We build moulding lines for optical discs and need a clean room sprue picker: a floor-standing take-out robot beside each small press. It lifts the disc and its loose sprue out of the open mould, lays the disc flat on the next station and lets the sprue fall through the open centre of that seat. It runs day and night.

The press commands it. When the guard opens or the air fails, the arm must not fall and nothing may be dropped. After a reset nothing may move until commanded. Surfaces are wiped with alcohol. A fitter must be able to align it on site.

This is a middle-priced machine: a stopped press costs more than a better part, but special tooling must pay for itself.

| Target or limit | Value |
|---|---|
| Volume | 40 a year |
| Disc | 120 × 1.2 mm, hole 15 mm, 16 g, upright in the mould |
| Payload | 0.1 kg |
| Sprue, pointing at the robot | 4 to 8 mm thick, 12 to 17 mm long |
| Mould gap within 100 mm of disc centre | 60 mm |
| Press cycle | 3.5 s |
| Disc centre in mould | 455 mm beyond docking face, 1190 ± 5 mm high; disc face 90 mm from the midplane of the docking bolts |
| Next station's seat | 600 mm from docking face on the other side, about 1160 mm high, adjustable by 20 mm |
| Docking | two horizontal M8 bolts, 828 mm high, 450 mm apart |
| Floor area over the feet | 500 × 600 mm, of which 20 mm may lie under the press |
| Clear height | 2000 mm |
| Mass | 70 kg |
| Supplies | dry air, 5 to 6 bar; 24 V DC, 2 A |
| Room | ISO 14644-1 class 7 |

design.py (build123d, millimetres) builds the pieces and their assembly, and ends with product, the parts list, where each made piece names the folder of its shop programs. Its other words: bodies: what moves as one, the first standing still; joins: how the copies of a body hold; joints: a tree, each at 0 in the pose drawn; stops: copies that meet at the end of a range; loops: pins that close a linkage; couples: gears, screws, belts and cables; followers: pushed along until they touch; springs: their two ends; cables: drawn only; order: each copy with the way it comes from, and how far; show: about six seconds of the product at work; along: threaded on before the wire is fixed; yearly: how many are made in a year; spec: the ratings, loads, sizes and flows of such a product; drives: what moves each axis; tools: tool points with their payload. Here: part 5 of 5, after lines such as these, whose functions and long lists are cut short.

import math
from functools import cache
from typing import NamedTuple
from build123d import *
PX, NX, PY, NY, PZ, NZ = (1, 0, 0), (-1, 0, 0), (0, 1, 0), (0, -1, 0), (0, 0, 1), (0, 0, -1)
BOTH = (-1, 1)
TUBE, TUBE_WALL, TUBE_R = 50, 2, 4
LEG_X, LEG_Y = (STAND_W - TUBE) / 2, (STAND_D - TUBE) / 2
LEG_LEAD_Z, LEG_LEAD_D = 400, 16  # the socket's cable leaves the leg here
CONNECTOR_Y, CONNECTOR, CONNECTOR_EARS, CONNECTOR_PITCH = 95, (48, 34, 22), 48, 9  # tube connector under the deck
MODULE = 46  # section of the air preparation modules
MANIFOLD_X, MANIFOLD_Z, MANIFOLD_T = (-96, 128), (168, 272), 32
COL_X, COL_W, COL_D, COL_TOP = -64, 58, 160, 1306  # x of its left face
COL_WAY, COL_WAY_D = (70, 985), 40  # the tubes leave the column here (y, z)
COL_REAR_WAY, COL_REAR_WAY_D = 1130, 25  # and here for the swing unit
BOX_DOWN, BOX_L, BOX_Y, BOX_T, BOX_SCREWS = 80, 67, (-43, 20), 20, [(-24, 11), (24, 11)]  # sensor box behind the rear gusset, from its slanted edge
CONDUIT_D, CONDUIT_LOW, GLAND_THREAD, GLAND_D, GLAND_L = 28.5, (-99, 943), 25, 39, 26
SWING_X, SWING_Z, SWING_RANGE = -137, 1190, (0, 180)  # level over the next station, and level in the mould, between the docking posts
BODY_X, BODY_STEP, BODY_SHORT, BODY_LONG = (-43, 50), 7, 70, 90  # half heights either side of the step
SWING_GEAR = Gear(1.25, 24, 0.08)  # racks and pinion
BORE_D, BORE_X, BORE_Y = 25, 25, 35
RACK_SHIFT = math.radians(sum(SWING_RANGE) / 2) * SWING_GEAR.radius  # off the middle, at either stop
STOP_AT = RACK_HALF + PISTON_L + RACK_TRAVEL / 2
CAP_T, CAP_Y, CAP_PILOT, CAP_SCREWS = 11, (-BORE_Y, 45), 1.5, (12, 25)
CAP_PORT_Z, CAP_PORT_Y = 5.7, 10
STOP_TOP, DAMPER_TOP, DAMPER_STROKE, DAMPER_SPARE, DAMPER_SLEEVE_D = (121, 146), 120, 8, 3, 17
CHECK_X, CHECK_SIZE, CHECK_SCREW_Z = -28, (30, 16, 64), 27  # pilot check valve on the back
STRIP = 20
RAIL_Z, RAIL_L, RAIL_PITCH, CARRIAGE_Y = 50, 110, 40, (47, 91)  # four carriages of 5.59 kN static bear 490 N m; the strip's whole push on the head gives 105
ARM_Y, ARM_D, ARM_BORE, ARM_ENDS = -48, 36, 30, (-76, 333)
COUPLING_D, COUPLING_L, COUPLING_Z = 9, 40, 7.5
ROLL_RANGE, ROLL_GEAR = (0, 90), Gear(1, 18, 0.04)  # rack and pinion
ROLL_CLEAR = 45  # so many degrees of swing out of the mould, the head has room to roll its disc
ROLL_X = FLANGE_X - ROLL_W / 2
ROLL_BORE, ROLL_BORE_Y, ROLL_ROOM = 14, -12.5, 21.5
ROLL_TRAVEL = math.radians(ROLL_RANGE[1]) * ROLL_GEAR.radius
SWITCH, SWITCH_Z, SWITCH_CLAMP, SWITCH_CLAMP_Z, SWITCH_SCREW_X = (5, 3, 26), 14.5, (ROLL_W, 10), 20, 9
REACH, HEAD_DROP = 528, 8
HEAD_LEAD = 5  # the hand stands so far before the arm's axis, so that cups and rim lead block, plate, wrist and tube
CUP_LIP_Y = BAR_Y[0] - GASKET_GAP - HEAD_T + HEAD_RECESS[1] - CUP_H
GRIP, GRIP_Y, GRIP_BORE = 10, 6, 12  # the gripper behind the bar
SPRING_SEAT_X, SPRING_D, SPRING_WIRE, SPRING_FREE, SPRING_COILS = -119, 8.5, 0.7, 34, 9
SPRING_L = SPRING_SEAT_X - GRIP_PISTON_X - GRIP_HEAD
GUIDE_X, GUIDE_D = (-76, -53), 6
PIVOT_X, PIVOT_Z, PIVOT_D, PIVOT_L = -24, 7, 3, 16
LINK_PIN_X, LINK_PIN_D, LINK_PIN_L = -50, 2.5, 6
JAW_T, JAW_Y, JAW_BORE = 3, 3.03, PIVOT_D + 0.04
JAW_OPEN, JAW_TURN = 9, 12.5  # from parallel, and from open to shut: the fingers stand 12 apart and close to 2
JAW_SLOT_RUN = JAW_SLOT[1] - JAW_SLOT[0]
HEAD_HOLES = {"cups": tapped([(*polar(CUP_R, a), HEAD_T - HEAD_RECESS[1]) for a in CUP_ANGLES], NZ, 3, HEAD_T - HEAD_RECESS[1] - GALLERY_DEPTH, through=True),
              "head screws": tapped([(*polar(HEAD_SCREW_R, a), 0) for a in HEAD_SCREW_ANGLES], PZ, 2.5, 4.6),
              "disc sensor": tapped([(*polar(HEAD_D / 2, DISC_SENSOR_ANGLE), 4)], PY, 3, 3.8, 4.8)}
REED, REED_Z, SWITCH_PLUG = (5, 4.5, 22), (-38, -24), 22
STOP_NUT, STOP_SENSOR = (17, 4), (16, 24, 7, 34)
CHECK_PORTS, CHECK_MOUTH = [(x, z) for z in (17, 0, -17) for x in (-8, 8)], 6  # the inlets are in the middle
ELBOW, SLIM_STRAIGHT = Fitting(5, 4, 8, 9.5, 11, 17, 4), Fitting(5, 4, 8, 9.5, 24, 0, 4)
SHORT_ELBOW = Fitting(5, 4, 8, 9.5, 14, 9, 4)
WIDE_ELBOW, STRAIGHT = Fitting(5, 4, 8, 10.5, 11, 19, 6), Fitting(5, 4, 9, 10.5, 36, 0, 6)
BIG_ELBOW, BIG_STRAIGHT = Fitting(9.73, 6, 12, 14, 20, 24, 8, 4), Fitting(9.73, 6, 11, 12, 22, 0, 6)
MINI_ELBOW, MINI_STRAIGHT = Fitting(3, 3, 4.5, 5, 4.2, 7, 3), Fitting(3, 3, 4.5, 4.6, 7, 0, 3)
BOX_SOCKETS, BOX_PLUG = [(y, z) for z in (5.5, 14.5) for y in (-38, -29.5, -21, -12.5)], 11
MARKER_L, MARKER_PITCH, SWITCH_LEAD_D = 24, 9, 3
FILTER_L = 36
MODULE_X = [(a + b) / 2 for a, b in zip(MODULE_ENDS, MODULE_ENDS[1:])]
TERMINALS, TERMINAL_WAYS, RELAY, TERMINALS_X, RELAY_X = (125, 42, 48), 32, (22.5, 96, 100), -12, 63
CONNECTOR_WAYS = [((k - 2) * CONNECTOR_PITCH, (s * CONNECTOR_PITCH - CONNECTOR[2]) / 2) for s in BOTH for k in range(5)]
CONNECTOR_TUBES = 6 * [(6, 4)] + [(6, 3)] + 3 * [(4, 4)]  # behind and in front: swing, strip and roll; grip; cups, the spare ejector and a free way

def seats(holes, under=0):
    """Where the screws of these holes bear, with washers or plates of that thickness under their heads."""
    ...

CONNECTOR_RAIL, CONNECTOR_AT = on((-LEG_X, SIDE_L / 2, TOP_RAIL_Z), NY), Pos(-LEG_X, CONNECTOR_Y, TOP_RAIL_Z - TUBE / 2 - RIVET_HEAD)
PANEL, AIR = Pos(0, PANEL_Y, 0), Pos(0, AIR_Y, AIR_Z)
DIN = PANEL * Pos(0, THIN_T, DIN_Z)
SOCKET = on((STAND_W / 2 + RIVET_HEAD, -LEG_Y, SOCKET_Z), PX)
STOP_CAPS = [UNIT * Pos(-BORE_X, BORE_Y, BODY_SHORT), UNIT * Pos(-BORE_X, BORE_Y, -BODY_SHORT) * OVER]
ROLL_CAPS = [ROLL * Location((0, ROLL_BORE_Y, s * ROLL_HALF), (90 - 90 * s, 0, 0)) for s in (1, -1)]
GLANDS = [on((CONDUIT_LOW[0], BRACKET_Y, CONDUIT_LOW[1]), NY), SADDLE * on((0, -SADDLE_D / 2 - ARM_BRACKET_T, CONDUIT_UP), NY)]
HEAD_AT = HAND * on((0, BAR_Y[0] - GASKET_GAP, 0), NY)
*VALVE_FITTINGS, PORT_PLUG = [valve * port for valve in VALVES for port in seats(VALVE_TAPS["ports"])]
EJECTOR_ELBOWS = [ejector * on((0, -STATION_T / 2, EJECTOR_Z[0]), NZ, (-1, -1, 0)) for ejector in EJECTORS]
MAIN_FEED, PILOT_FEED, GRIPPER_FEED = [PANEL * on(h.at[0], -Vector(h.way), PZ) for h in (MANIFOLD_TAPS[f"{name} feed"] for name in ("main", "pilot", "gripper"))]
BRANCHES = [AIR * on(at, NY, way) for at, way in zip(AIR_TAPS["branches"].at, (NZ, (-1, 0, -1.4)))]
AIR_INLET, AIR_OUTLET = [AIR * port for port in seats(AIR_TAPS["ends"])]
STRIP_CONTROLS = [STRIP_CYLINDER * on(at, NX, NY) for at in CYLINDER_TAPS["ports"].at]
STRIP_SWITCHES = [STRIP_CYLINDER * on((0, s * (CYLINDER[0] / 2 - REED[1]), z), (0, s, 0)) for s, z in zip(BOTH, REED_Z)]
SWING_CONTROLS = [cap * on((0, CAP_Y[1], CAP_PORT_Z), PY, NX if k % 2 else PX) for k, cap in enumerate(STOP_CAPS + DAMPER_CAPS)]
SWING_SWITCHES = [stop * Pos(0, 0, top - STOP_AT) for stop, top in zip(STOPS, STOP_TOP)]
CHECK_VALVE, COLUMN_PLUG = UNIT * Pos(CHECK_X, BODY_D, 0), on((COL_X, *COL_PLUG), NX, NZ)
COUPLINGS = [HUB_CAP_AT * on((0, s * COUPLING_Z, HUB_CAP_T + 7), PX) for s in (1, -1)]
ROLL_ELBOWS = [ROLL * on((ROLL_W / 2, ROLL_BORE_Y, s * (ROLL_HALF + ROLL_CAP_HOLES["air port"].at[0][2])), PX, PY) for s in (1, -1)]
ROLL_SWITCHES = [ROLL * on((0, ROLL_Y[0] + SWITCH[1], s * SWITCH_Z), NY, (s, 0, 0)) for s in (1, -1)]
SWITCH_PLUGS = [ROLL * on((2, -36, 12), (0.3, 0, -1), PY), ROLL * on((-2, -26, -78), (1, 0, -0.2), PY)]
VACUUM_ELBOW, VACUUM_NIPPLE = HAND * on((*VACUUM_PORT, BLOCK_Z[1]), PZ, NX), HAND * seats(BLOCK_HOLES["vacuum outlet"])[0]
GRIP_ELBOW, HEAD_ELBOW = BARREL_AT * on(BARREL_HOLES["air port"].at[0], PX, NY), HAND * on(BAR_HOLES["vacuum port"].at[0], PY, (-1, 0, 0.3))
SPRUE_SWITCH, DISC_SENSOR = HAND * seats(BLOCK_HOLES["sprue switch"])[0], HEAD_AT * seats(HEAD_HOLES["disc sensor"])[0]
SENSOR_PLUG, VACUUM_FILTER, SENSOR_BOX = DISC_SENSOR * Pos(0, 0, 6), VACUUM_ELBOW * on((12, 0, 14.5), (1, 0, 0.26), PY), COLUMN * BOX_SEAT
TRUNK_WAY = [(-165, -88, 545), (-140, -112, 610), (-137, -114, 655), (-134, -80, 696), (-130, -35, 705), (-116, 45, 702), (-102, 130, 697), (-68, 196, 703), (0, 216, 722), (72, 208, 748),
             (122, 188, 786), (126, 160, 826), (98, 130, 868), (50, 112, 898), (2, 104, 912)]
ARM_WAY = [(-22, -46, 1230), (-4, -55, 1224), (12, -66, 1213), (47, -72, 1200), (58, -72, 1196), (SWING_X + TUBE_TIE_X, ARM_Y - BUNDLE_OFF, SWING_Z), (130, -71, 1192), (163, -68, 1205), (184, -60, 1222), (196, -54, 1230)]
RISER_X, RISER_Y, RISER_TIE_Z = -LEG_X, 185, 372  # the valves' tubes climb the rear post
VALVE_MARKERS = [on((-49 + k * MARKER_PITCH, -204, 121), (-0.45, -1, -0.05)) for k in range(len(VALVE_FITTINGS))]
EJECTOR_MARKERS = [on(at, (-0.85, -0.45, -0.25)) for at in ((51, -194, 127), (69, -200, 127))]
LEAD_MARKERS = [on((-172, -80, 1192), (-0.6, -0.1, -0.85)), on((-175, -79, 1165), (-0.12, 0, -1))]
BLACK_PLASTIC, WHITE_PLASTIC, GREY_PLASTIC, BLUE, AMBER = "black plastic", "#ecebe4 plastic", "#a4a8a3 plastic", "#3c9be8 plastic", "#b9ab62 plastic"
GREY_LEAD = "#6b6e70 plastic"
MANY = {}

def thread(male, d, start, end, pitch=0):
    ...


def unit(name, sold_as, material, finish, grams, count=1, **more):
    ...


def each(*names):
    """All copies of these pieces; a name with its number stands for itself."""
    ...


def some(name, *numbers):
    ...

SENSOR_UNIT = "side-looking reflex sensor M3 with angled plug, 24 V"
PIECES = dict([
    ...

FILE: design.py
    unit("Disc sensor", SENSOR_UNIT, "stainless steel", "blackened steel", 1, threads=thread(True, 3, 0, -3)), unit("Disc sensor plug", SENSOR_UNIT, "pbt", WHITE_PLASTIC, 1),
    unit("Vacuum cup", "vacuum suction cup 8 mm, flat, silicone, M3 male, 1.7 N", "silicone", "white rubber", 0.3, 5, threads=thread(True, 3, 0, -3))])

SWING_AT, ARM_AT = Vector(SWING_X, 0, SWING_Z), Vector(SWING_X, ARM_Y, SWING_Z)
HEAD_CENTRE = ARM_AT + (REACH, -HEAD_LEAD, -HEAD_DROP)
RACK_PARTS = [[f"Swing rack-{k + 1}", *[f"{name}-{2 * k + n}" for name in ("Swing piston", "Support ring", "Swing piston seal", "Piston screw", "Piston screw seal") for n in (1, 2)]] for k in (0, 1)]
BODIES = {
    "frame": ["Deck-1"],
    "slide": each("Swing body", "Gear nipple", "Grease way plug", "Side plate", "Side plate screw", "Stop cap top", "Stop cap bottom", "Damper cap top", "Damper cap bottom", "Swing cap seal", "Swing cap screw", "Swing flow control",
                  "Upper stop screw", "Lower stop screw", "Stop seal nut", "Swing switch", "Damper", "Damper sleeve nut", "Pilot check valve", "Check valve screw", "Front bearing outer", "Rear bearing outer",
                  "Bearing circlip", "Rail", "Rail screw", "Strip rod", "Floating joint", "Stroke stud", "Stroke nut", "Stroke washer", "Stroke buffer"),
    "inner rack": RACK_PARTS[0], "outer rack": RACK_PARTS[1], "upper plunger": ["Damper plunger-1"], "lower plunger": ["Damper plunger-2"],
    "arm": each("Swing pinion", "Front bearing inner", "Rear bearing inner", "Hub key", "Hub", "Hub disc", "Hub screw", "Arm tie", "Tube tie", "Hub cap", "Hub cap screw", "Coupling clip", "Clip screw", "Switch coupling", "Lead marker",
                "Arm tube", "Conduit clamp", "Conduit clamp screw", "Arm bracket", "Arm bracket screw", "Conduit gland-2", "Gland nut-2", "Tail flange", "Flange screw", "Roll bearing outer", "Roll body",
                "Roll cap", "Roll cap seal", "Roll cap screw", "Roll stop screw", "Roll seal nut", "Roll elbow", "Switch pad", "Roll switch", "Switch plug", "Switch clamp", "Switch clamp screw", "Roll cover", "Cover bearing outer", "Roll tie screw",
                "Wave washer", "Cover plug screw"),
    "roll rack": each("Roll rack", "Roll guide ring", "Roll piston", "Roll piston screw", "Roll screw seal", "Roll piston seal", "Roll magnet"),
    "wrist": each("Roll shaft", "Roll bearing inner", "Roll circlip", "Roll pinion", "Drive pin", "Cover bearing inner", "Wrist clamp", "Wrist cap", "Wrist plate", "Wrist screw", "Wrist nut", "End block", "End block screw",
                  "Vacuum elbow", "Vacuum nipple", "Sprue switch", "Grip barrel", "Mini elbow", "Grip spring", "Bar", "Bar screw", "Jaw pivot", "Gripper cover", "Guide washer", "Guide screw",
                  "Head gasket", "Head", "Head screw", "Vacuum cup", "Disc sensor", "Disc sensor plug", "Vacuum filter", "Block plug screw"),
    "link": each("Grip piston", "Grip piston seal", "Grip magnet", "Grip rod", "Grip link", "Link pin"), "upper jaw": ["Jaw-1"], "lower jaw": ["Lower jaw-1"]}

WELDS = [("Cross rail-1", "Front post-1"), ("Cross rail-1", "Front leg-1"), ("Air rail-1", "Front post-1"), ("Air rail-1", "Front leg-1"),  # TIG; the beads aren't drawn
         *[(rail, upright) for rail in some("Cross rail", 2, 3) for upright in ("Rear post-1", "Rear leg-1")],
         *[(rail, f"{end} {upright}-1") for rail, upright in zip(each("Connector rail", "Side rail"), ("post", "post", "leg", "leg")) for end in ("Front", "Rear")],
         *zip(each("Foot plate"), ("Front post-1", "Rear post-1", "Front leg-1", "Rear leg-1")), *zip(each("Post cap", "Docking sleeve"), 2 * ["Front post-1", "Rear post-1"]),
         *[("Deck-1", tube) for tube in ("Front post-1", "Rear post-1", "Front leg-1", "Rear leg-1", "Connector rail-1", "Side rail-3")],
         ("Column front-1", "Column rear-1"), ("Column cap-1", "Column front-1"), ("Column cap-1", "Column rear-1")]
JOINS = {
    "weld": WELDS,
    "crimp": [*zip(each("Cover rivet nut", "Rivet nut"), 2 * ["Front post-1"] + 2 * ["Front leg-1"] + 3 * ["Front post-1"] + 2 * ["Front leg-1"] + 4 * ["Air rail-1"] + 2 * ["Connector rail-1"]),
              *[(n, "Front leg-1") for n in each("Socket rivet nut")]],
    "press": [("Front bearing outer-1", "Swing body-1"), ("Rear bearing outer-1", "Swing body-1"), ("Front bearing inner-1", "Swing pinion-1"), ("Rear bearing inner-1", "Swing pinion-1"),
              ("Roll bearing outer-1", "Arm tube-1"), *[(r, "Roll shaft-1") for r in each("Roll bearing inner")], ("Cover bearing outer-1", "Roll cover-1"),
              ("Drive pin-1", "Roll pinion-1"), *[(p, "Grip link-1") for p in each("Link pin")], *[(p, "Bar-1") for p in each("Jaw pivot")],
              *[(f"{name} {part}-1", f"{name} gauge-1") for name in ("Main", "Gripper") for part in ("dial", "pointer")]],
    "tie": [("Tube tie-1", "Arm tube-1")],  # a ratchet tie
    # Retaining compound on the round seats, tape under the mounts and the buffer; the stop bolt comes with its pad bonded on. Every thread on the slide, the arm and the head that has no lock nut is set with medium threadlocker.
    "glue": [("Tail flange-1", "Arm tube-1"), ("Cover bearing inner-1", "Roll pinion-1"), ("Roll magnet-1", "Roll rack-1"), ("Grip magnet-1", "Grip piston-1"),
             ("Grip rod-1", "Grip piston-1"), ("Grip rod-1", "Grip link-1"), ("Stroke buffer-1", "Stroke washer-1"), ("Rear stop pad-1", "Rear stop-1"), *[(m, "Cross rail-1") for m in each("Tie mount")]],
    "clamp": [("Hub cap-1", "Arm tube-1"), ("Hub-1", "Arm tube-1"), *[(c, "Roll shaft-1") for c in each("Wrist clamp", "Wrist cap")], ("Front trim-1", "Column front-1"), ("Rear trim-1", "Column rear-1"),
              ("Wall trim-1", "Column rear-1"), ("Terminal strip-1", "Terminal rail-1"), ("Safety relay-1", "Terminal rail-1"),
              *[(s, "Strip cylinder-1") for s in each("Strip switch")], *[(c, "Coupling clip-1") for c in each("Switch coupling")]]}


def put(names, way=None, travel=30, **more):
    names = each(*([names] if isinstance(names, str) else names))
    return {"put": names, **({"from": list(way), "travel": travel} if way else {}), **more}


def group(name, steps, way, travel):
    return [{"group": name, "steps": steps}, {"put": ["@" + name], "from": list(way), "travel": travel}]


def piston_steps(n, way, travel):
    """Each piston enters by its own end of the bore, so that no seal passes the pinion's window."""
    parts = [put(f"Swing piston-{n}"), put([f"Support ring-{n}", f"Piston screw seal-{n}"], -Vector(way), 10), put(f"Swing piston seal-{n}", way, 10)]
    return [*group(f"piston {n}", parts, way, travel), put(f"Piston screw-{n}", way, travel + 15)]


def roll_piston_steps(n, way, travel):
    parts = [put(f"Roll piston-{n}"), put(f"Roll screw seal-{n}", -Vector(way), 5), put(f"Roll piston seal-{n}", way, 8)]
    return [put(f"Roll guide ring-{n}", way, travel), *group(f"roll piston {n}", parts, way, travel), put(f"Roll piston screw-{n}", way, travel + 10)]


def tied(*names):
    return put(names, in_place="tied")


def cap_steps(cap, n, way):
    return [put(f"Swing cap seal-{n}", way, 10), put(cap, way, 15), put(some("Swing cap screw", *range(4 * n - 3, 4 * n + 1)), way, 25)]


STAND_STEPS = [
    put("Front post"), put(["Cross rail-1", "Air rail"], PX), put("Front leg", PX), put(["Side rail", "Connector rail"], PY), put("Rear post", PY), put(some("Cross rail", 2, 3), PX), put("Rear leg", PX, 60),
    put("Foot plate", NZ), put("Deck", PZ, 220), put("Post cap", PZ), put("Docking sleeve", NX, 55),
    put(["Cover rivet nut", "Rivet nut-1"], NY), put(some("Rivet nut", 2, 3), PX), put(some("Rivet nut", 4, 5), NX),
    put(some("Rivet nut", 6, 7, 8, 9), NZ), put(some("Rivet nut", 10, 11), NZ), put("Tube connector", NZ), put("Connector screw", NZ), put("Leg grommet", PY, 10),
    *[step for k in range(1, 5) for step in group(f"foot {k}", [put([f"Foot stud-{k}", f"Foot base-{k}"]), put(f"Foot nut-{k}", PZ, 45)], NZ, 45)],
    put("Wiring duct", NY), put(["Cover washer", "Duct washer"], NY), put(["Cover screw", "Duct screw"], NY), put("Docking bolt", NX, 125), put("Docking washer", PX, 75),
    put("Docking nut-1", PX, 75), put("Docking nut-2", PX, 75), put("Socket rivet nut", PX), put("Interface socket", PX), put("Socket screw", PX)]
BAY_STEPS = [
    *group("valve panel", [
        put("Valve panel"), put("Terminal rail", PY), put("Terminal rail screw", NY), put("Terminal rail nut", PY), put("Terminal strip", NX, 130), put("Safety relay", PX, 60),
        *group("manifold", [put("Manifold"), put(["Silencer", "Main feed elbow"], NX), put("Feed elbow-1", NY), put("Gripper feed elbow", PX),
                            *[put([f"{name}-{k + 1}", f"{name} coil-{k + 1}"], NY) for name in ("Swing valve", "Valve", "Ejector") for k in range(MANY[name])],
                            put("Valve screw", NY, 35), put(["Valve fitting", "Port plug", "Ejector elbow"], NZ)], NY, 125),
        put("Manifold screw", NY, 45), put("Manifold nut", PY)], NY, 240),
    put(some("Panel screw", 1, 2), PX, 20), put(some("Panel screw", 3, 4), NX, 20), put("Panel shim", NY, 40),
    *group("air set", [put(["Air modules", "Filter bowl", "Dump valve pilot", "Pressure switch nipple"]), put("Regulator hanger", PY), put("Regulator screw", PY), put(["Air inlet", "Air outlet"], NZ)], NY, 110),
    put("Hanger screw", NZ, 20), put(some("Feed elbow", 2, 3), NY), *[put([f"{name} {part}" for part in ("gauge", "dial", "pointer")], NY) for name in ("Main", "Gripper")], put("Tie mount", PZ, 5)]
COLUMN_STEPS = [
    *group("column", [put("Column front"), put("Column rear", PY), put("Column cap", PZ), put("Column angle-1", NY), put("Column angle-2", PY),
                      put(some("Column washer", 1, 2), NY), put(some("Column washer", 3, 4), PY), put(some("Column bolt", 1, 2), NY), put(some("Column bolt", 3, 4), PY),
                      put(some("Column nut", 1, 2), PY, 15), put(some("Column nut", 3, 4), NY, 15), put(["Front trim", "Rear trim"], (1, 0, 1), 15), put("Wall trim", NZ, 10),
                      put("Sensor box", PY), put("Sensor box screw", PY, 35), put("Sensor box nut", NY, 15),
                      put("Column grommet", NX, 10), put("Rear grommet", PY, 10), put("Column plug", NX), put("Column plug nut", PX, 10), put("Conduit bracket", NX), put("Conduit bracket screw", NX, 15),
                      put("Conduit bracket nut", PX, 10), put("Conduit gland-1", NY), put("Gland nut-1", PY, 12)], PZ, 30),
    put("Deck bolt", PZ), put("Deck washer", NZ), put("Deck nut", NZ)]
SWING_STEPS = [
    *group("swing unit", [
        put("Swing body"), put("Grease way plug", PZ, 10), put("Gear nipple", PY, 10), put(["Rear bearing outer", "Rear bearing inner"], NY, 75),
        *[step for k, top in ((1, 1), (2, 4)) for step in group(f"rack {k}", [put(f"Swing rack-{k}"), *piston_steps(top, PZ, 15)], PZ, 160)], put("Swing pinion", NY, 75),
        put(["Front bearing outer", "Front bearing inner"], NY, 42), put("Bearing circlip", NY, 30), put("Hub key", PX, 10), *piston_steps(2, NZ, 35), *piston_steps(3, NZ, 65),
        *cap_steps("Stop cap top", 1, PZ), *cap_steps("Stop cap bottom", 2, NZ), *cap_steps("Damper cap top", 3, PZ), *cap_steps("Damper cap bottom", 4, NZ),
        *[step for k, way, stop in ((1, PZ, "Upper stop screw"), (2, NZ, "Lower stop screw"))
          for step in (put(stop, way), put(f"Stop seal nut-{k}", way, 80), put(f"Swing switch-{k}", way, 15), put([f"Damper-{k}", f"Damper plunger-{k}"], way, 50),
                       put(f"Damper sleeve nut-{k}", way))],
        put("Swing flow control", PY, 10), put("Side plate", NX), put("Side plate screw", NX), put("Pilot check valve", PY), put("Check valve screw", PY),
        *[put([f"Rail-{k}", *some("Carriage", 2 * k - 1, 2 * k)], PX) for k in (1, 2)],
        *[put(f"Rail screw-{3 * k - n}", PX, aside={copy: [0, shift, 0] for copy in some("Carriage", *range(2 * k - n + 1, 2 * k + 1))}) for k in (1, 2) for n, shift in ((2, 18), (1, 14))],
        put(some("Rail screw", 3, 6), PX), put("Floating joint", PY), put("Stroke stud", PY), put("Stroke nut-1", PY, 70),
        put("Mounting plate", PX), put("Carriage screw", PX), put(some("Carriage nipple", 1, 2), NZ, 40), put(some("Carriage nipple", 3, 4), PZ, 40),
        *group("strip bracket", [put("Strip bracket"), put(["Rear stop", "Rear stop pad"], NY, 35), put("Rear stop nut", PY, 25)], PY, 65), put("Strip bracket screw", PY),
        *group("buffer", [put("Stroke washer"), put("Stroke buffer", NY, 5)], PY, 30), put("Stroke nut-2", PY), put("Stroke nut-3", PY),
        *group("strip drive", [put(["Strip cylinder", "Strip rod"]), put("Strip flow control", NX), put("Strip switch-1", NZ, 10), put("Strip switch-2", PZ, 10)], PY, 30),
        put("Cylinder screw", PY, 75)], NX, 30),
    put("Height nut", PZ, 10), put("Height lock nut", NY, 50), put("Height screw", PZ, 80), put("Clamp sleeve", PX, 60), put("Clamp washer", PX), put("Clamp screw", PX, 85)]
ARM_STEPS = [
    put("Hub", NY), put("Hub disc", NY), put("Hub screw", NY, 50),
    *group("arm", [
        put("Arm tube"), put("Conduit clamp", NX, 210), put("Conduit clamp screw", NY, 10), put("Arm bracket", NY), put("Arm bracket screw", NY), put("Conduit gland-2", NY), put("Gland nut-2", PY, 12),
        put("Tail flange", NX), put("Flange screw", PY, 10),
        *group("roll shaft", [put("Roll shaft"), put(["Roll bearing outer-1", "Roll bearing inner-1"], NX), put("Roll circlip-1", NX, 15)], NX, 455),
        put("Wave washer", PX, 55), put(["Roll bearing outer-2", "Roll bearing inner-2"], PX, 55), put("Roll circlip-2", PX, 50),
        *group("roll unit", [
            put("Roll body"), *group("roll rack", [put("Roll rack"), put("Roll magnet", NY, 5), *roll_piston_steps(1, PZ, 10)], PZ, 55), *roll_piston_steps(2, NZ, 30),
            *[step for k, way in ((1, PZ), (2, NZ)) for step in (put(f"Roll cap seal-{k}", way, 10), put(f"Roll cap-{k}", way, 15), put(some("Roll cap screw", *range(4 * k - 3, 4 * k + 1)), way, 20),
                                                                 put(f"Roll stop screw-{k}", way, 20), put(f"Roll seal nut-{k}", way))]], NX, 15),
        *group("roll pinion", [put("Roll pinion"), put("Drive pin", PZ)], NX, 45), put("Switch pad", NY), put("Roll switch", NY), put("Switch clamp", NY), put("Switch clamp screw", NY),
        *group("roll cover", [put("Roll cover"), put(["Cover bearing outer", "Cover bearing inner"], PX, 10)], NX, 15), put("Roll tie screw", NX, 45), put("Cover plug screw", NX, 10), put("Roll elbow", PX, 6)], NY, 40),
    put("Hub cap", NY), put("Hub cap screw", NY, 40), put("Coupling clip", NY), put("Clip screw", NY), put("Switch coupling", PX, 32), put("Switch plug", NY, 15),
    put("Wrist clamp", PZ), put("Wrist cap", NZ), put("Wrist screw", NZ, 50)]
HEAD_STEPS = [
    *group("head", [
        put("Bar"), put("Jaw pivot", PY, 20), put("Head gasket", NY), put("Head", NY), put("Head screw", PY), put("Vacuum cup", NY), put(["Disc sensor", "Disc sensor plug"], NZ), put(["Jaw", "Lower jaw"], PY),
        *group("gripper", [
            put("End block"), put("Vacuum nipple", PX), put("Sprue switch", NZ), put("Block plug screw", NY), put("Grip spring", NX),
            *group("grip piston", [put("Grip piston"), put("Grip piston seal", NX, 8), put("Grip rod", PX, 10), put("Grip magnet", PX, 42)], NX, 45), put("Grip barrel", NX), put("Mini elbow-1", PZ, 5),
            *group("link", [put("Grip link"), put("Link pin", PY, 10)], PX, 10)], PY, 20),
        put("Bar screw", NY), put("Gripper cover", PY), put("Guide washer", NY), put("Guide screw", NY), put("Mini elbow-2", PY),
        put("Wrist plate", PZ), put("End block screw", PZ), put("Vacuum elbow", PZ)], PZ, 40),
    put("Wrist nut", PZ), put("Vacuum filter", PZ), put(["Valve tube marker", "Ejector tube marker", "Lead marker"], NY), tied("Trunk tie", "Arm tie", "Tube tie")]


# ---- Tubes and leads. A route is a list of (body, point, heading); the heading may be left to the neighbours
def via(body, *points):
    return [(body, Vector(p[:3]), Vector(p[3]) if len(p) > 3 else None) for p in points]


def spot(place, at):
    return (place * Pos(at)).position


def leaves(body, place, at, way):
    return [(body, spot(place, at), spot(place, Vector(at) + way) - spot(place, at))]


def mouth(body, place, f):
    return leaves(body, place, *(((f.reach - 2, 0, f.high), PX) if f.reach else ((0, 0, f.high - 2), PZ)))


def marked(body, place):
    return [point for z in (0, MARKER_L) for point in leaves(body, place, (0, 0, z), PZ)]


def back(route):
    return [(body, point, way and -way) for body, point, way in route[::-1]]


def headed(route):
    legs = [(b[1] - a[1]).normalized() for a, b in zip(route, route[1:])]
    return [(body, point, (way or before + after).normalized()) for (body, point, way), before, after in zip(route, [legs[0], *legs], [*legs, legs[-1]])]


def lane(route, k, rows, pitch):
    """Line k of a square bundle that follows the route without twist."""
    u, v = ((n - (rows - 1) / 2) * pitch for n in divmod(k, rows))
    side, out = Vector(1, 0.1, 0), []
    for body, point, way in headed(route):
        side = (side - way * side.dot(way)).normalized()
        out.append((body, point + side * u + way.cross(side) * v, way))
    return out


def cable(d, finish, route):
    return {"d": d, "finish": finish, "through": [[body, [round(v, 1) for v in point], [round(v, 2) for v in way]] for body, point, way in headed(route)]}


def connector_way(k, s):
    x, z = CONNECTOR_WAYS[k]
    return leaves("frame", CONNECTOR_AT, (x, s * (CONNECTOR[1] / 2 - 2), z), (0, s, 0))


def terminal(k, s=1):
    return leaves("frame", DIN, (TERMINALS_X + ((k + 0.5) / TERMINAL_WAYS - 0.5) * TERMINALS[0], TERMINALS[1] - 18, s * TERMINALS[2] / 2), (0, 0, s))


def check_port(k):
    return leaves("slide", CHECK_VALVE, (CHECK_PORTS[k][0], CHECK_SIZE[1] + CHECK_MOUTH - 2, CHECK_PORTS[k][1]), PY)


LOW_RUN = via("frame", (-120, -231, 128), (-152, -188, 143), (-180, -120, 142), (RISER_X, 0, 140, PY), (RISER_X, 135, 142, PY), *[(RISER_X, RISER_Y, z, PZ) for z in (200, RISER_TIE_Z, 535)])
DECK_RUN, WRIST_RUN = via("frame", *TRUNK_WAY), via("arm", *ARM_WAY)
# The conduit is 570 long between its glands, so that its bends stay over three diameters in radius even at mid-swing, where they are furthest apart.
CONDUIT_RUN = [*leaves("frame", GLANDS[0], (0, 0, GLAND_L), PZ), *via("frame", (-94, -105, 952, (0, -1, 0.15)), (-113, -244, 1013, (-0.05, -0.6, 0.8)), (-112, -264, 1087, (0.05, 0.12, 1))),
               *back(leaves("arm", GLANDS[1], (0, 0, GLAND_L), PZ))]
ARM_RUN = [*via("frame", (-28, 92, 932), (-40, 74, 968), (COL_X, *COL_WAY, NX), (-90, 56, 968)), *leaves("frame", GLANDS[0], (0, 0, -13), PZ), *CONDUIT_RUN, *leaves("arm", GLANDS[1], (0, 0, -12), NZ)]
UNIT_RUN = via("frame", (-30, 114, 936), (-35, 120, 1010), (-35, 128, 1098), (COL_X + COL_W / 2, COL_D, COL_REAR_WAY, PY), (-52, 196, 1134))
UNDER_HUB = via("arm", (-44, -34, 1226), (-68, -16, 1205), (-88, -15, 1167), (-120, -15, 1141), (-155, -15, 1142))
BOX_RUN = via("frame", (20, 154, 926), (4, 132, 919), (-12, 122, 915))


def air_line(k, branch, lane_k, tail):
    """From the tube connector through deck and column, to the arm or to the swing unit."""
    start = connector_way(k, -1)
    x, _, z = start[0][1]
    return cable(CONNECTOR_TUBES[k][1], AMBER, start + via("frame", (x, 30, z - 14), ((x - LEG_X) / 2, -40, z - 62)) + lane(DECK_RUN, k, 3, 6.2) + lane(branch, lane_k, 3, 4.2) + tail)


def lead(k, branch, lane_k, tail, finish=GREY_LEAD, d=2.5):
    """From a socket of the sensor box into the column."""
    return cable(d, finish, leaves("frame", SENSOR_BOX, (-BOX_L / 2 - BOX_PLUG, *BOX_SOCKETS[k]), NX) + lane(BOX_RUN, k, 3, 3.2) + (lane(branch, lane_k, 3, 4.2) if branch else []) + tail)


def valve_line(k):
    return cable(6, BLUE, mouth("frame", VALVE_FITTINGS[k], STRAIGHT) + marked("frame", VALVE_MARKERS[k]) + lane(LOW_RUN, k, 3, 6.3) + back(connector_way(k, 1)))


def ejector_line(k):
    start = mouth("frame", EJECTOR_ELBOWS[k], ELBOW)
    return cable(4, BLACK_PLASTIC, start + marked("frame", EJECTOR_MARKERS[k]) + via("frame", (-4, -218 - 6 * k, 113)) + lane(LOW_RUN, 7 + k, 3, 6.3) + back(connector_way(7 + k, 1)))


def over_wrist(k, *points):
    return lane(WRIST_RUN, k, 2, 3.8) + via("wrist", *points)


SWITCH_TAIL = STOP_SENSOR[1] + STOP_SENSOR[3]
TUBES = [
    cable(CONDUIT_D, BLACK_PLASTIC, CONDUIT_RUN),  # corrugated conduit, drawn smooth
    cable(8, BLUE, mouth("frame", BRANCHES[0], BIG_ELBOW) + via("frame", (-58, -198, 305)) + back(mouth("frame", PILOT_FEED, BIG_ELBOW))),  # pilot air, from ahead of the dump valve
    cable(8, BLUE, mouth("frame", BRANCHES[1], BIG_ELBOW) + via("frame", (36, -200, 350), (8, -162, 336), (-40, -142, 335), (-86, -136, 328)) + back(mouth("frame", MAIN_FEED, BIG_ELBOW))),
    cable(6, BLUE, mouth("frame", AIR_OUTLET, BIG_STRAIGHT) + via("frame", (144, -158, 295)) + back(mouth("frame", GRIPPER_FEED, WIDE_ELBOW))),
    *[valve_line(k) for k in range(len(VALVE_FITTINGS))], *[ejector_line(k) for k in (0, 1)],
    *[air_line(k, UNIT_RUN, k, via("frame", (-104, 232, 1134 + 5 * k)) + via("slide", (-160 - 8 * k, 196, 1172)) + back(check_port(3 - k))) for k in (0, 1)],  # swing
    *[cable(4, AMBER, check_port(port) + via("slide", *[(x, y, SWING_Z + s * z) for x, y, z in points]) + back(mouth("slide", control, SLIM_STRAIGHT)))
      for control, port, s, points in zip(SWING_CONTROLS, (0, 5, 1, 4), (1, -1, 1, -1), (  # the lower two cross: each row feeds one bore's top and the other's bottom
          [(-168, 130, 46)], [(-158, 124, 32), (-165, 126, 62)], [(-157, 133, 40), (-151, 139, 65), (-130, 132, 84)], [(-162, 140, 38), (-128, 134, 88)]))],
    *[air_line(2 + k, UNIT_RUN, 2 + k, via("frame", point) + back(mouth("frame", STRIP_CONTROLS[k], ELBOW))) for k, point in enumerate(((-112, 180, 1124), (-112, 210, 1128)))],  # strip
    air_line(4, ARM_RUN, 0, lane(UNDER_HUB, 0, 2, 4.2) + via("arm", (-186, -14, 1180), (-196, -20, 1216)) + back(mouth("arm", ROLL_ELBOWS[0], ELBOW))),  # roll
    air_line(5, ARM_RUN, 1, lane(UNDER_HUB, 3, 2, 4.2) + via("arm", (-188, -20, 1149)) + back(mouth("arm", ROLL_ELBOWS[1], ELBOW))),
    air_line(6, ARM_RUN, 7, over_wrist(0, (224, -26, 1226), (238, -19, 1206)) + back(mouth("wrist", GRIP_ELBOW, MINI_ELBOW))),  # grip
    air_line(7, ARM_RUN, 8, over_wrist(3) + [point for z in (FILTER_L, 0) for point in leaves("wrist", VACUUM_FILTER, (0, 0, z), NZ)] + back(mouth("wrist", VACUUM_ELBOW, SHORT_ELBOW))),  # vacuum: two tubes with the filter between them
    cable(3, AMBER, mouth("wrist", VACUUM_NIPPLE, MINI_STRAIGHT) + via("wrist", (320, -45, 1195.5), (372, -45, 1196.5)) + back(mouth("wrist", HEAD_ELBOW, MINI_ELBOW)))]
LEADS = [  # a cable of many cores is drawn as its sheath, to one of its terminals
    cable(8, GREY_LEAD, leaves("frame", SOCKET, (0, 0, -14), NZ) + via("frame", (173, -225, 596, NZ), (182, -230, 510), (185, -226, 428, NZ), (LEG_X, TUBE / 2 - LEG_Y, LEG_LEAD_Z, PY), (176, -110, 408), (80, -94, 420))
          + back(terminal(24))),
    cable(4, GREY_LEAD, leaves("frame", DIN, (RELAY_X, RELAY[1] - 18, RELAY[2] / 2), PZ) + via("frame", (30, -62, 418)) + back(terminal(20))),
    cable(7, GREY_LEAD, leaves("frame", PANEL, (MANIFOLD_X[1], -MANIFOLD_T / 2, 196), PX) + via("frame", (150, -136, 172, NZ), (140, -112, 140), (110, -92, 175), (40, -94, 275)) + back(terminal(24, -1))),
    cable(4, BLACK_PLASTIC, leaves("frame", AIR, (MODULE_X[3], -MODULE / 2 - 10, -78), NZ) + via("frame", (4, -192, 302), (32, -152, 308), (45, -135, MANIFOLD_Z[1] + 16, NZ))),
    cable(4, BLACK_PLASTIC, leaves("frame", AIR, (MODULE_X[4], 8, -MODULE / 2), NZ) + via("frame", (48, -150, 332), (62, -135, MANIFOLD_Z[1] + 16, NZ))),
    cable(6, GREY_LEAD, terminal(3) + via("frame", (-82, -92, 414), (-150, -76, 445), (-178, -66, 500)) + lane(DECK_RUN, 8, 3, 6.2)[:9] + via("frame", (70, 204, 752), (102, 180, 812))
          + back(leaves("frame", SENSOR_BOX, (BOX_L / 2, -10, BOX_T / 2), PX))),
    lead(0, UNIT_RUN, 4, via("frame", (-50, 204, 1190), (-52, 186, 1262), (-74, 166, 1303)) + via("slide", (-122, 122, 1340), (-160, 62, 1384)) + back(leaves("slide", SWING_SWITCHES[0], (0, 0, SWITCH_TAIL), PZ)), BLACK_PLASTIC, 3.5),
    lead(1, None, 0, via("frame", (-28, 96, 895), (-36, 66, 860)) + back(leaves("frame", COLUMN_PLUG, (0, 0, -9), NZ)), BLACK_PLASTIC, 3.5),
    cable(3.5, BLACK_PLASTIC, leaves("frame", COLUMN_PLUG, (26, 0, 11), PX) + via("frame", (-93, 60, 803, NX), (-119, 60, 842), (-127, 60, 888), (-140, 54, 928)) + back(leaves("slide", SWING_SWITCHES[1], (0, 0, SWITCH_TAIL), PZ))),
    *[lead(2 + k, UNIT_RUN, 5 + k, via("frame", *points) + back(leaves("frame", STRIP_SWITCHES[k], (0, BOTH[k] * (REED[2] / 2 - 1.3), REED[1]), PZ)))
      for k, points in enumerate(([(-84, 212, 1140), (-104, 206, 1152)], [(-70, 216, 1176), (-80, 208, 1222), (-100, 194, 1226)]))],
    *[lead(4 + k, ARM_RUN, 2 + k, via("arm", *points) + back(leaves("arm", COUPLINGS[k], (0, 0, COUPLING_L / 2), PZ)), WHITE_PLASTIC, 3)
      for k, points in enumerate(([(-54, -46, 1236), (-76, -60, 1222), (-96, -78, 1202)], [(-52, -46, 1228), (-72, -64, 1214), (-92, -78, 1190)]))],
    *[cable(SWITCH_LEAD_D, GREY_LEAD, leaves("arm", COUPLINGS[k], (0, 0, -COUPLING_L / 2), NZ) + marked("arm", LEAD_MARKERS[k]) + via("arm", *points) + back(leaves("arm", SWITCH_PLUGS[k], (0, 0, SWITCH_PLUG), PZ)))
      for k, points in enumerate(([(-200, -83, 1164, NX)], [(-181, -78, 1124), (-191, -75, 1110)]))],
    *[cable(2.5, BLACK_PLASTIC, leaves("arm", SWITCH_PLUGS[k], (0, 0, 0), NZ) + via("arm", point) + back(leaves("arm", ROLL_SWITCHES[k], (0, SWITCH[2] / 2 - 1.3, SWITCH[1]), PZ)))
      for k, point in enumerate(((-224, -83, 1213), (-232, -80, 1132)))],
    lead(6, ARM_RUN, 5, over_wrist(1, (226, -20, 1214), (232, -20, 1182), (232, -32, 1158), (246, -45, 1152)) + back(leaves("wrist", SPRUE_SWITCH, (-3, 0, 6), NX))),
    lead(7, ARM_RUN, 6, over_wrist(2, (224, -16, 1212), (246, -25, 1180), (290, -33, 1172), (368, -37, 1172), (390, -41, 1158)) + back(leaves("wrist", SENSOR_PLUG, (0, -3.5, 3.5), NY)))]

product = {
    "name": "Clean room sprue picker robot",
    "yearly": 40,
    "pieces": PIECES,
    "bodies": BODIES,
    "joins": [[a, b, how] for how, pairs in JOINS.items() for a, b in pairs],

    "joints": [
        {"name": "strip", "type": "slide", "on": "frame", "moves": "slide", "at": SWING_AT + (BODY_X[1], sum(CARRIAGE_Y) / 2, 0), "axis": NY, "range": [0, STRIP]},
        {"name": "swing", "type": "hinge", "on": "slide", "moves": "arm", "at": SWING_AT + (0, BORE_Y, 0), "axis": NY, "range": SWING_RANGE},
        *[{"name": name, "type": "slide", "on": "slide", "moves": name, "at": SWING_AT + (s * BORE_X, BORE_Y, -s * RACK_SHIFT), "axis": (0, 0, s),
           "range": [math.radians(a) * SWING_GEAR.radius for a in SWING_RANGE]} for name, s in (("inner rack", 1), ("outer rack", -1))],
        *[{"name": name, "type": "slide", "on": "slide", "moves": name, "at": SWING_AT + (BORE_X, BORE_Y, s * STOP_AT), "axis": (0, 0, s), "range": stroke}
          for name, s, stroke in (("upper plunger", 1, [0, DAMPER_STROKE]), ("lower plunger", -1, [-DAMPER_STROKE, 0]))],
        {"name": "roll", "type": "hinge", "on": "arm", "moves": "wrist", "at": ARM_AT + (ARM_ENDS[1], 0, 0), "axis": PX, "range": ROLL_RANGE},
        {"name": "roll rack", "type": "slide", "on": "arm", "moves": "roll rack", "at": ARM_AT + (ROLL_X, ROLL_BORE_Y, 0), "axis": NZ, "range": [0, ROLL_TRAVEL]},
        {"name": "grip", "type": "slide", "on": "wrist", "moves": "link", "at": HEAD_CENTRE + (GUIDE_X[0], GRIP_Y, 0), "axis": PX, "range": [0, GRIP]},
        *[{"name": name, "type": "hinge", "on": "wrist", "moves": name, "at": HEAD_CENTRE + (PIVOT_X, JAW_Y + JAW_T / 2, s * PIVOT_Z), "axis": (0, s, 0), "range": [0, JAW_TURN]}
          for name, s in (("upper jaw", 1), ("lower jaw", -1))]],
    # The swing and the roll run from stop to stop. The arm is drawn on its outer stop, where it arrives with the cups rolled down: the disc is laid flat, and the sprue falls out beside the stand.
    # Over the top, it comes to its other stop level again, with the head 455 past the docking posts. Stop screws and dampers, screwed in by 8, take 30 degrees off their end.
    "stops": [{"joint": "strip", "at": 0, "between": ["Swing body-1", "Rear stop pad-1"]}, {"joint": "strip", "at": STRIP, "between": ["Stroke buffer-1", "Strip bracket-1"]},
              {"joint": "swing", "at": SWING_RANGE[0], "between": ["Swing piston-4", "Upper stop screw-1"]}, {"joint": "swing", "at": SWING_RANGE[1], "between": ["Swing piston-3", "Lower stop screw-1"]},
              *[{"joint": "roll", "at": at, "between": [f"Roll piston screw-{k}", f"Roll stop screw-{k}"]} for k, at in enumerate(ROLL_RANGE, 1)],
              {"joint": "grip", "at": 0, "between": ["Grip piston-1", "Grip barrel-1"]}, {"joint": "grip", "at": GRIP, "between": ["Grip link-1", "Gripper cover-1"]}],
    "couples": [*[{"follows": name, "drive": "swing", "ratio": math.radians(SWING_GEAR.radius), "between": [rack, "Swing pinion-1"]} for name, rack in zip(("inner rack", "outer rack"), each("Swing rack"))],
                {"follows": "roll rack", "drive": "roll", "ratio": math.radians(ROLL_GEAR.radius), "between": ["Roll rack-1", "Roll pinion-1"]}],
    "followers": [{"joint": name, "between": [f"Damper plunger-{k}", f"Piston screw-{k}"], "toward": -1} for k, name in ((1, "upper plunger"), (2, "lower plunger"))],
    "loops": [{"between": [name, "link"], "type": "slot", "at": HEAD_CENTRE + (LINK_PIN_X, JAW_Y + JAW_T / 2, s * PIVOT_Z), "axis": PY,
               "along": JAW_SLOT_RUN.rotate(Axis.Z, JAW_OPEN).rotate(Axis.X, 90 * s).normalized()} for name, s in (("upper jaw", 1), ("lower jaw", -1))],
    "springs": [{"copy": "Grip spring-1", "from": ["wrist", HEAD_CENTRE + (SPRING_SEAT_X, GRIP_Y, 0)], "to": ["link", HEAD_CENTRE + (SPRING_SEAT_X - SPRING_L, GRIP_Y, 0)]}],
    # At 6 bar; peak is area x pressure (the strip's on its rod side, the grip's less its spring), rated allows for the seals.
    # The pistons of swing and roll ride on their racks, and turn the hinges through the couples.
    "drives": [
        {"joint": "strip", "by": ["Strip cylinder-1", "Strip rod-1"], "rated": 120, "peak": 141, "speed": 200},
        {"joint": "swing", "by": ["Swing body-1", "Swing piston-1"], "rated": 7.1, "peak": 8.8, "speed": 225},  # two pistons of 25 on a radius of 15
        {"joint": "roll", "by": ["Roll body-1", "Roll piston-1"], "rated": 0.67, "peak": 0.83, "speed": 360},
        {"joint": "grip", "by": ["Grip barrel-1", "Grip piston-1"], "rated": 46, "peak": 57, "speed": 100}],
    "tools": [{"on": "Head-1", "at": HEAD_CENTRE + (0, CUP_LIP_Y, 0), "payload_kg": 0.1}],
    # Supply: 24 V, 2 A from the press through the interface socket and the fused terminal strip; dry air at 6 bar to the air inlet.
    # Guard and emergency stop of the press work the safety relay (2 W), whose contacts feed the motion rail: the four valves' eight coils (1 W each, four at a time) and the dump valve (2 W).
    # With its coils off each valve springs to its centre, so a stop commands no move: the swing's lines vent and the check valve holds the arm; strip, roll and grip keep their air, and the jaws their sprue.
    # The two ejectors (suction and release coil, 1 W each) and all switches (10 mA each) are on the steady rail; a non-return valve keeps the vacuum while the air is dumped.
    # On reset the soft-start valve brings the air back slowly, and nothing moves until the controller sets a coil; the pressure switch reports full pressure first.
    # The controller then pre-fills the swing: for 2 s it sets the coil that presses the arm on the stop where it lies, so that the first stroke meets a charged chamber. The strip is pre-filled likewise.
    # Their flow controls meter both ways; the swing's are locked at 0.025 l/(s bar) into each pair of chambers and 0.05 out. In the running cycle a stroke takes about 1.3 s and brings 2 to 4 J to a damper of 15 J;
    # with both chambers empty, as when the arm was left between its stops, the inlet needles hold that to 7 J.
    # The wrist rolls while the arm swings, so that the robot keeps up with the press: cups down 0.45 s after the arm has left its stop in the mould, and back as it leaves the outer stop.
    # On the way in, the controller drops the swing's coil unless the switch of roll 0 is made within 0.35 s.
    # Before work on the robot the air is dumped, the arm is held, and the check valve's buttons and the valves' overrides let the trapped air go.
    # The press closes its mould only while the switch of the outer stop is made. The arm's sweep lies inside the press's guard.
    # The press's controller drives the coils, and reads vacuum and pressure switch, through the manifold's cable; dump valve and pressure switch plug into its wiring channel.
    # Each other input has a lead of its own to the sensor box, and a core of the trunk cable from there: swing out and in, strip back and forward, roll 0 and 90, sprue held, disc present.
    "cables": TUBES + LEADS,
    "order": STAND_STEPS + BAY_STEPS + COLUMN_STEPS + SWING_STEPS + ARM_STEPS + HEAD_STEPS,
    "show": [{"move": {"swing": SWING_RANGE[1]}, "seconds": 1.3},  # over the top, into the mould
             {"move": {"strip": STRIP}, "seconds": 0.5}, {"move": {"grip": GRIP}, "seconds": 0.4}, {"move": {"strip": 0}, "seconds": 0.5},  # take disc and sprue
             {"move": {"swing": SWING_RANGE[1] - ROLL_CLEAR}, "seconds": 0.6},  # out of the mould
             {"move": {"swing": SWING_RANGE[0], "roll": ROLL_RANGE[1]}, "seconds": 0.9}, {"move": {"grip": 0}, "seconds": 0.5},  # cups down on the way, let go
             {"move": {"swing": ROLL_CLEAR, "roll": 0}, "seconds": 0.8}],  # off for the next disc
    "spec": {"grams": 50000, "volts": 24, "watts": 15,
             "loads": [{"on": "Head-1", "newtons": 188, "way": PY}],  # the strip's whole push, if its stroke is set too long and the head meets the mould
             "flows": [{"of": "air", "bar": bar, "in": spot(*inlet), "out": spot(*outlet), "bore": bore} for bar, bore, inlet, outlet in (
                 (6, 2, (SWING_CONTROLS[0], (0, 0, 1)), (STOP_CAPS[0], (0, CAP_PORT_Y, -CAP_PILOT - 0.3))), (6, 1.5, (ROLL_ELBOWS[1], (0, 0, 1)), (ROLL_CAPS[1], (5, 0, -CAP_PILOT - 1))),
                 (0.8, 1, (VACUUM_NIPPLE, (0, 0, 1)), (VACUUM_ELBOW, (0, 0, 1))), (0.8, 1, (HEAD_AT * seats(HEAD_HOLES["cups"])[2], (0, 0, 2)), (HEAD_ELBOW, (0, 0, 1))))]},
}
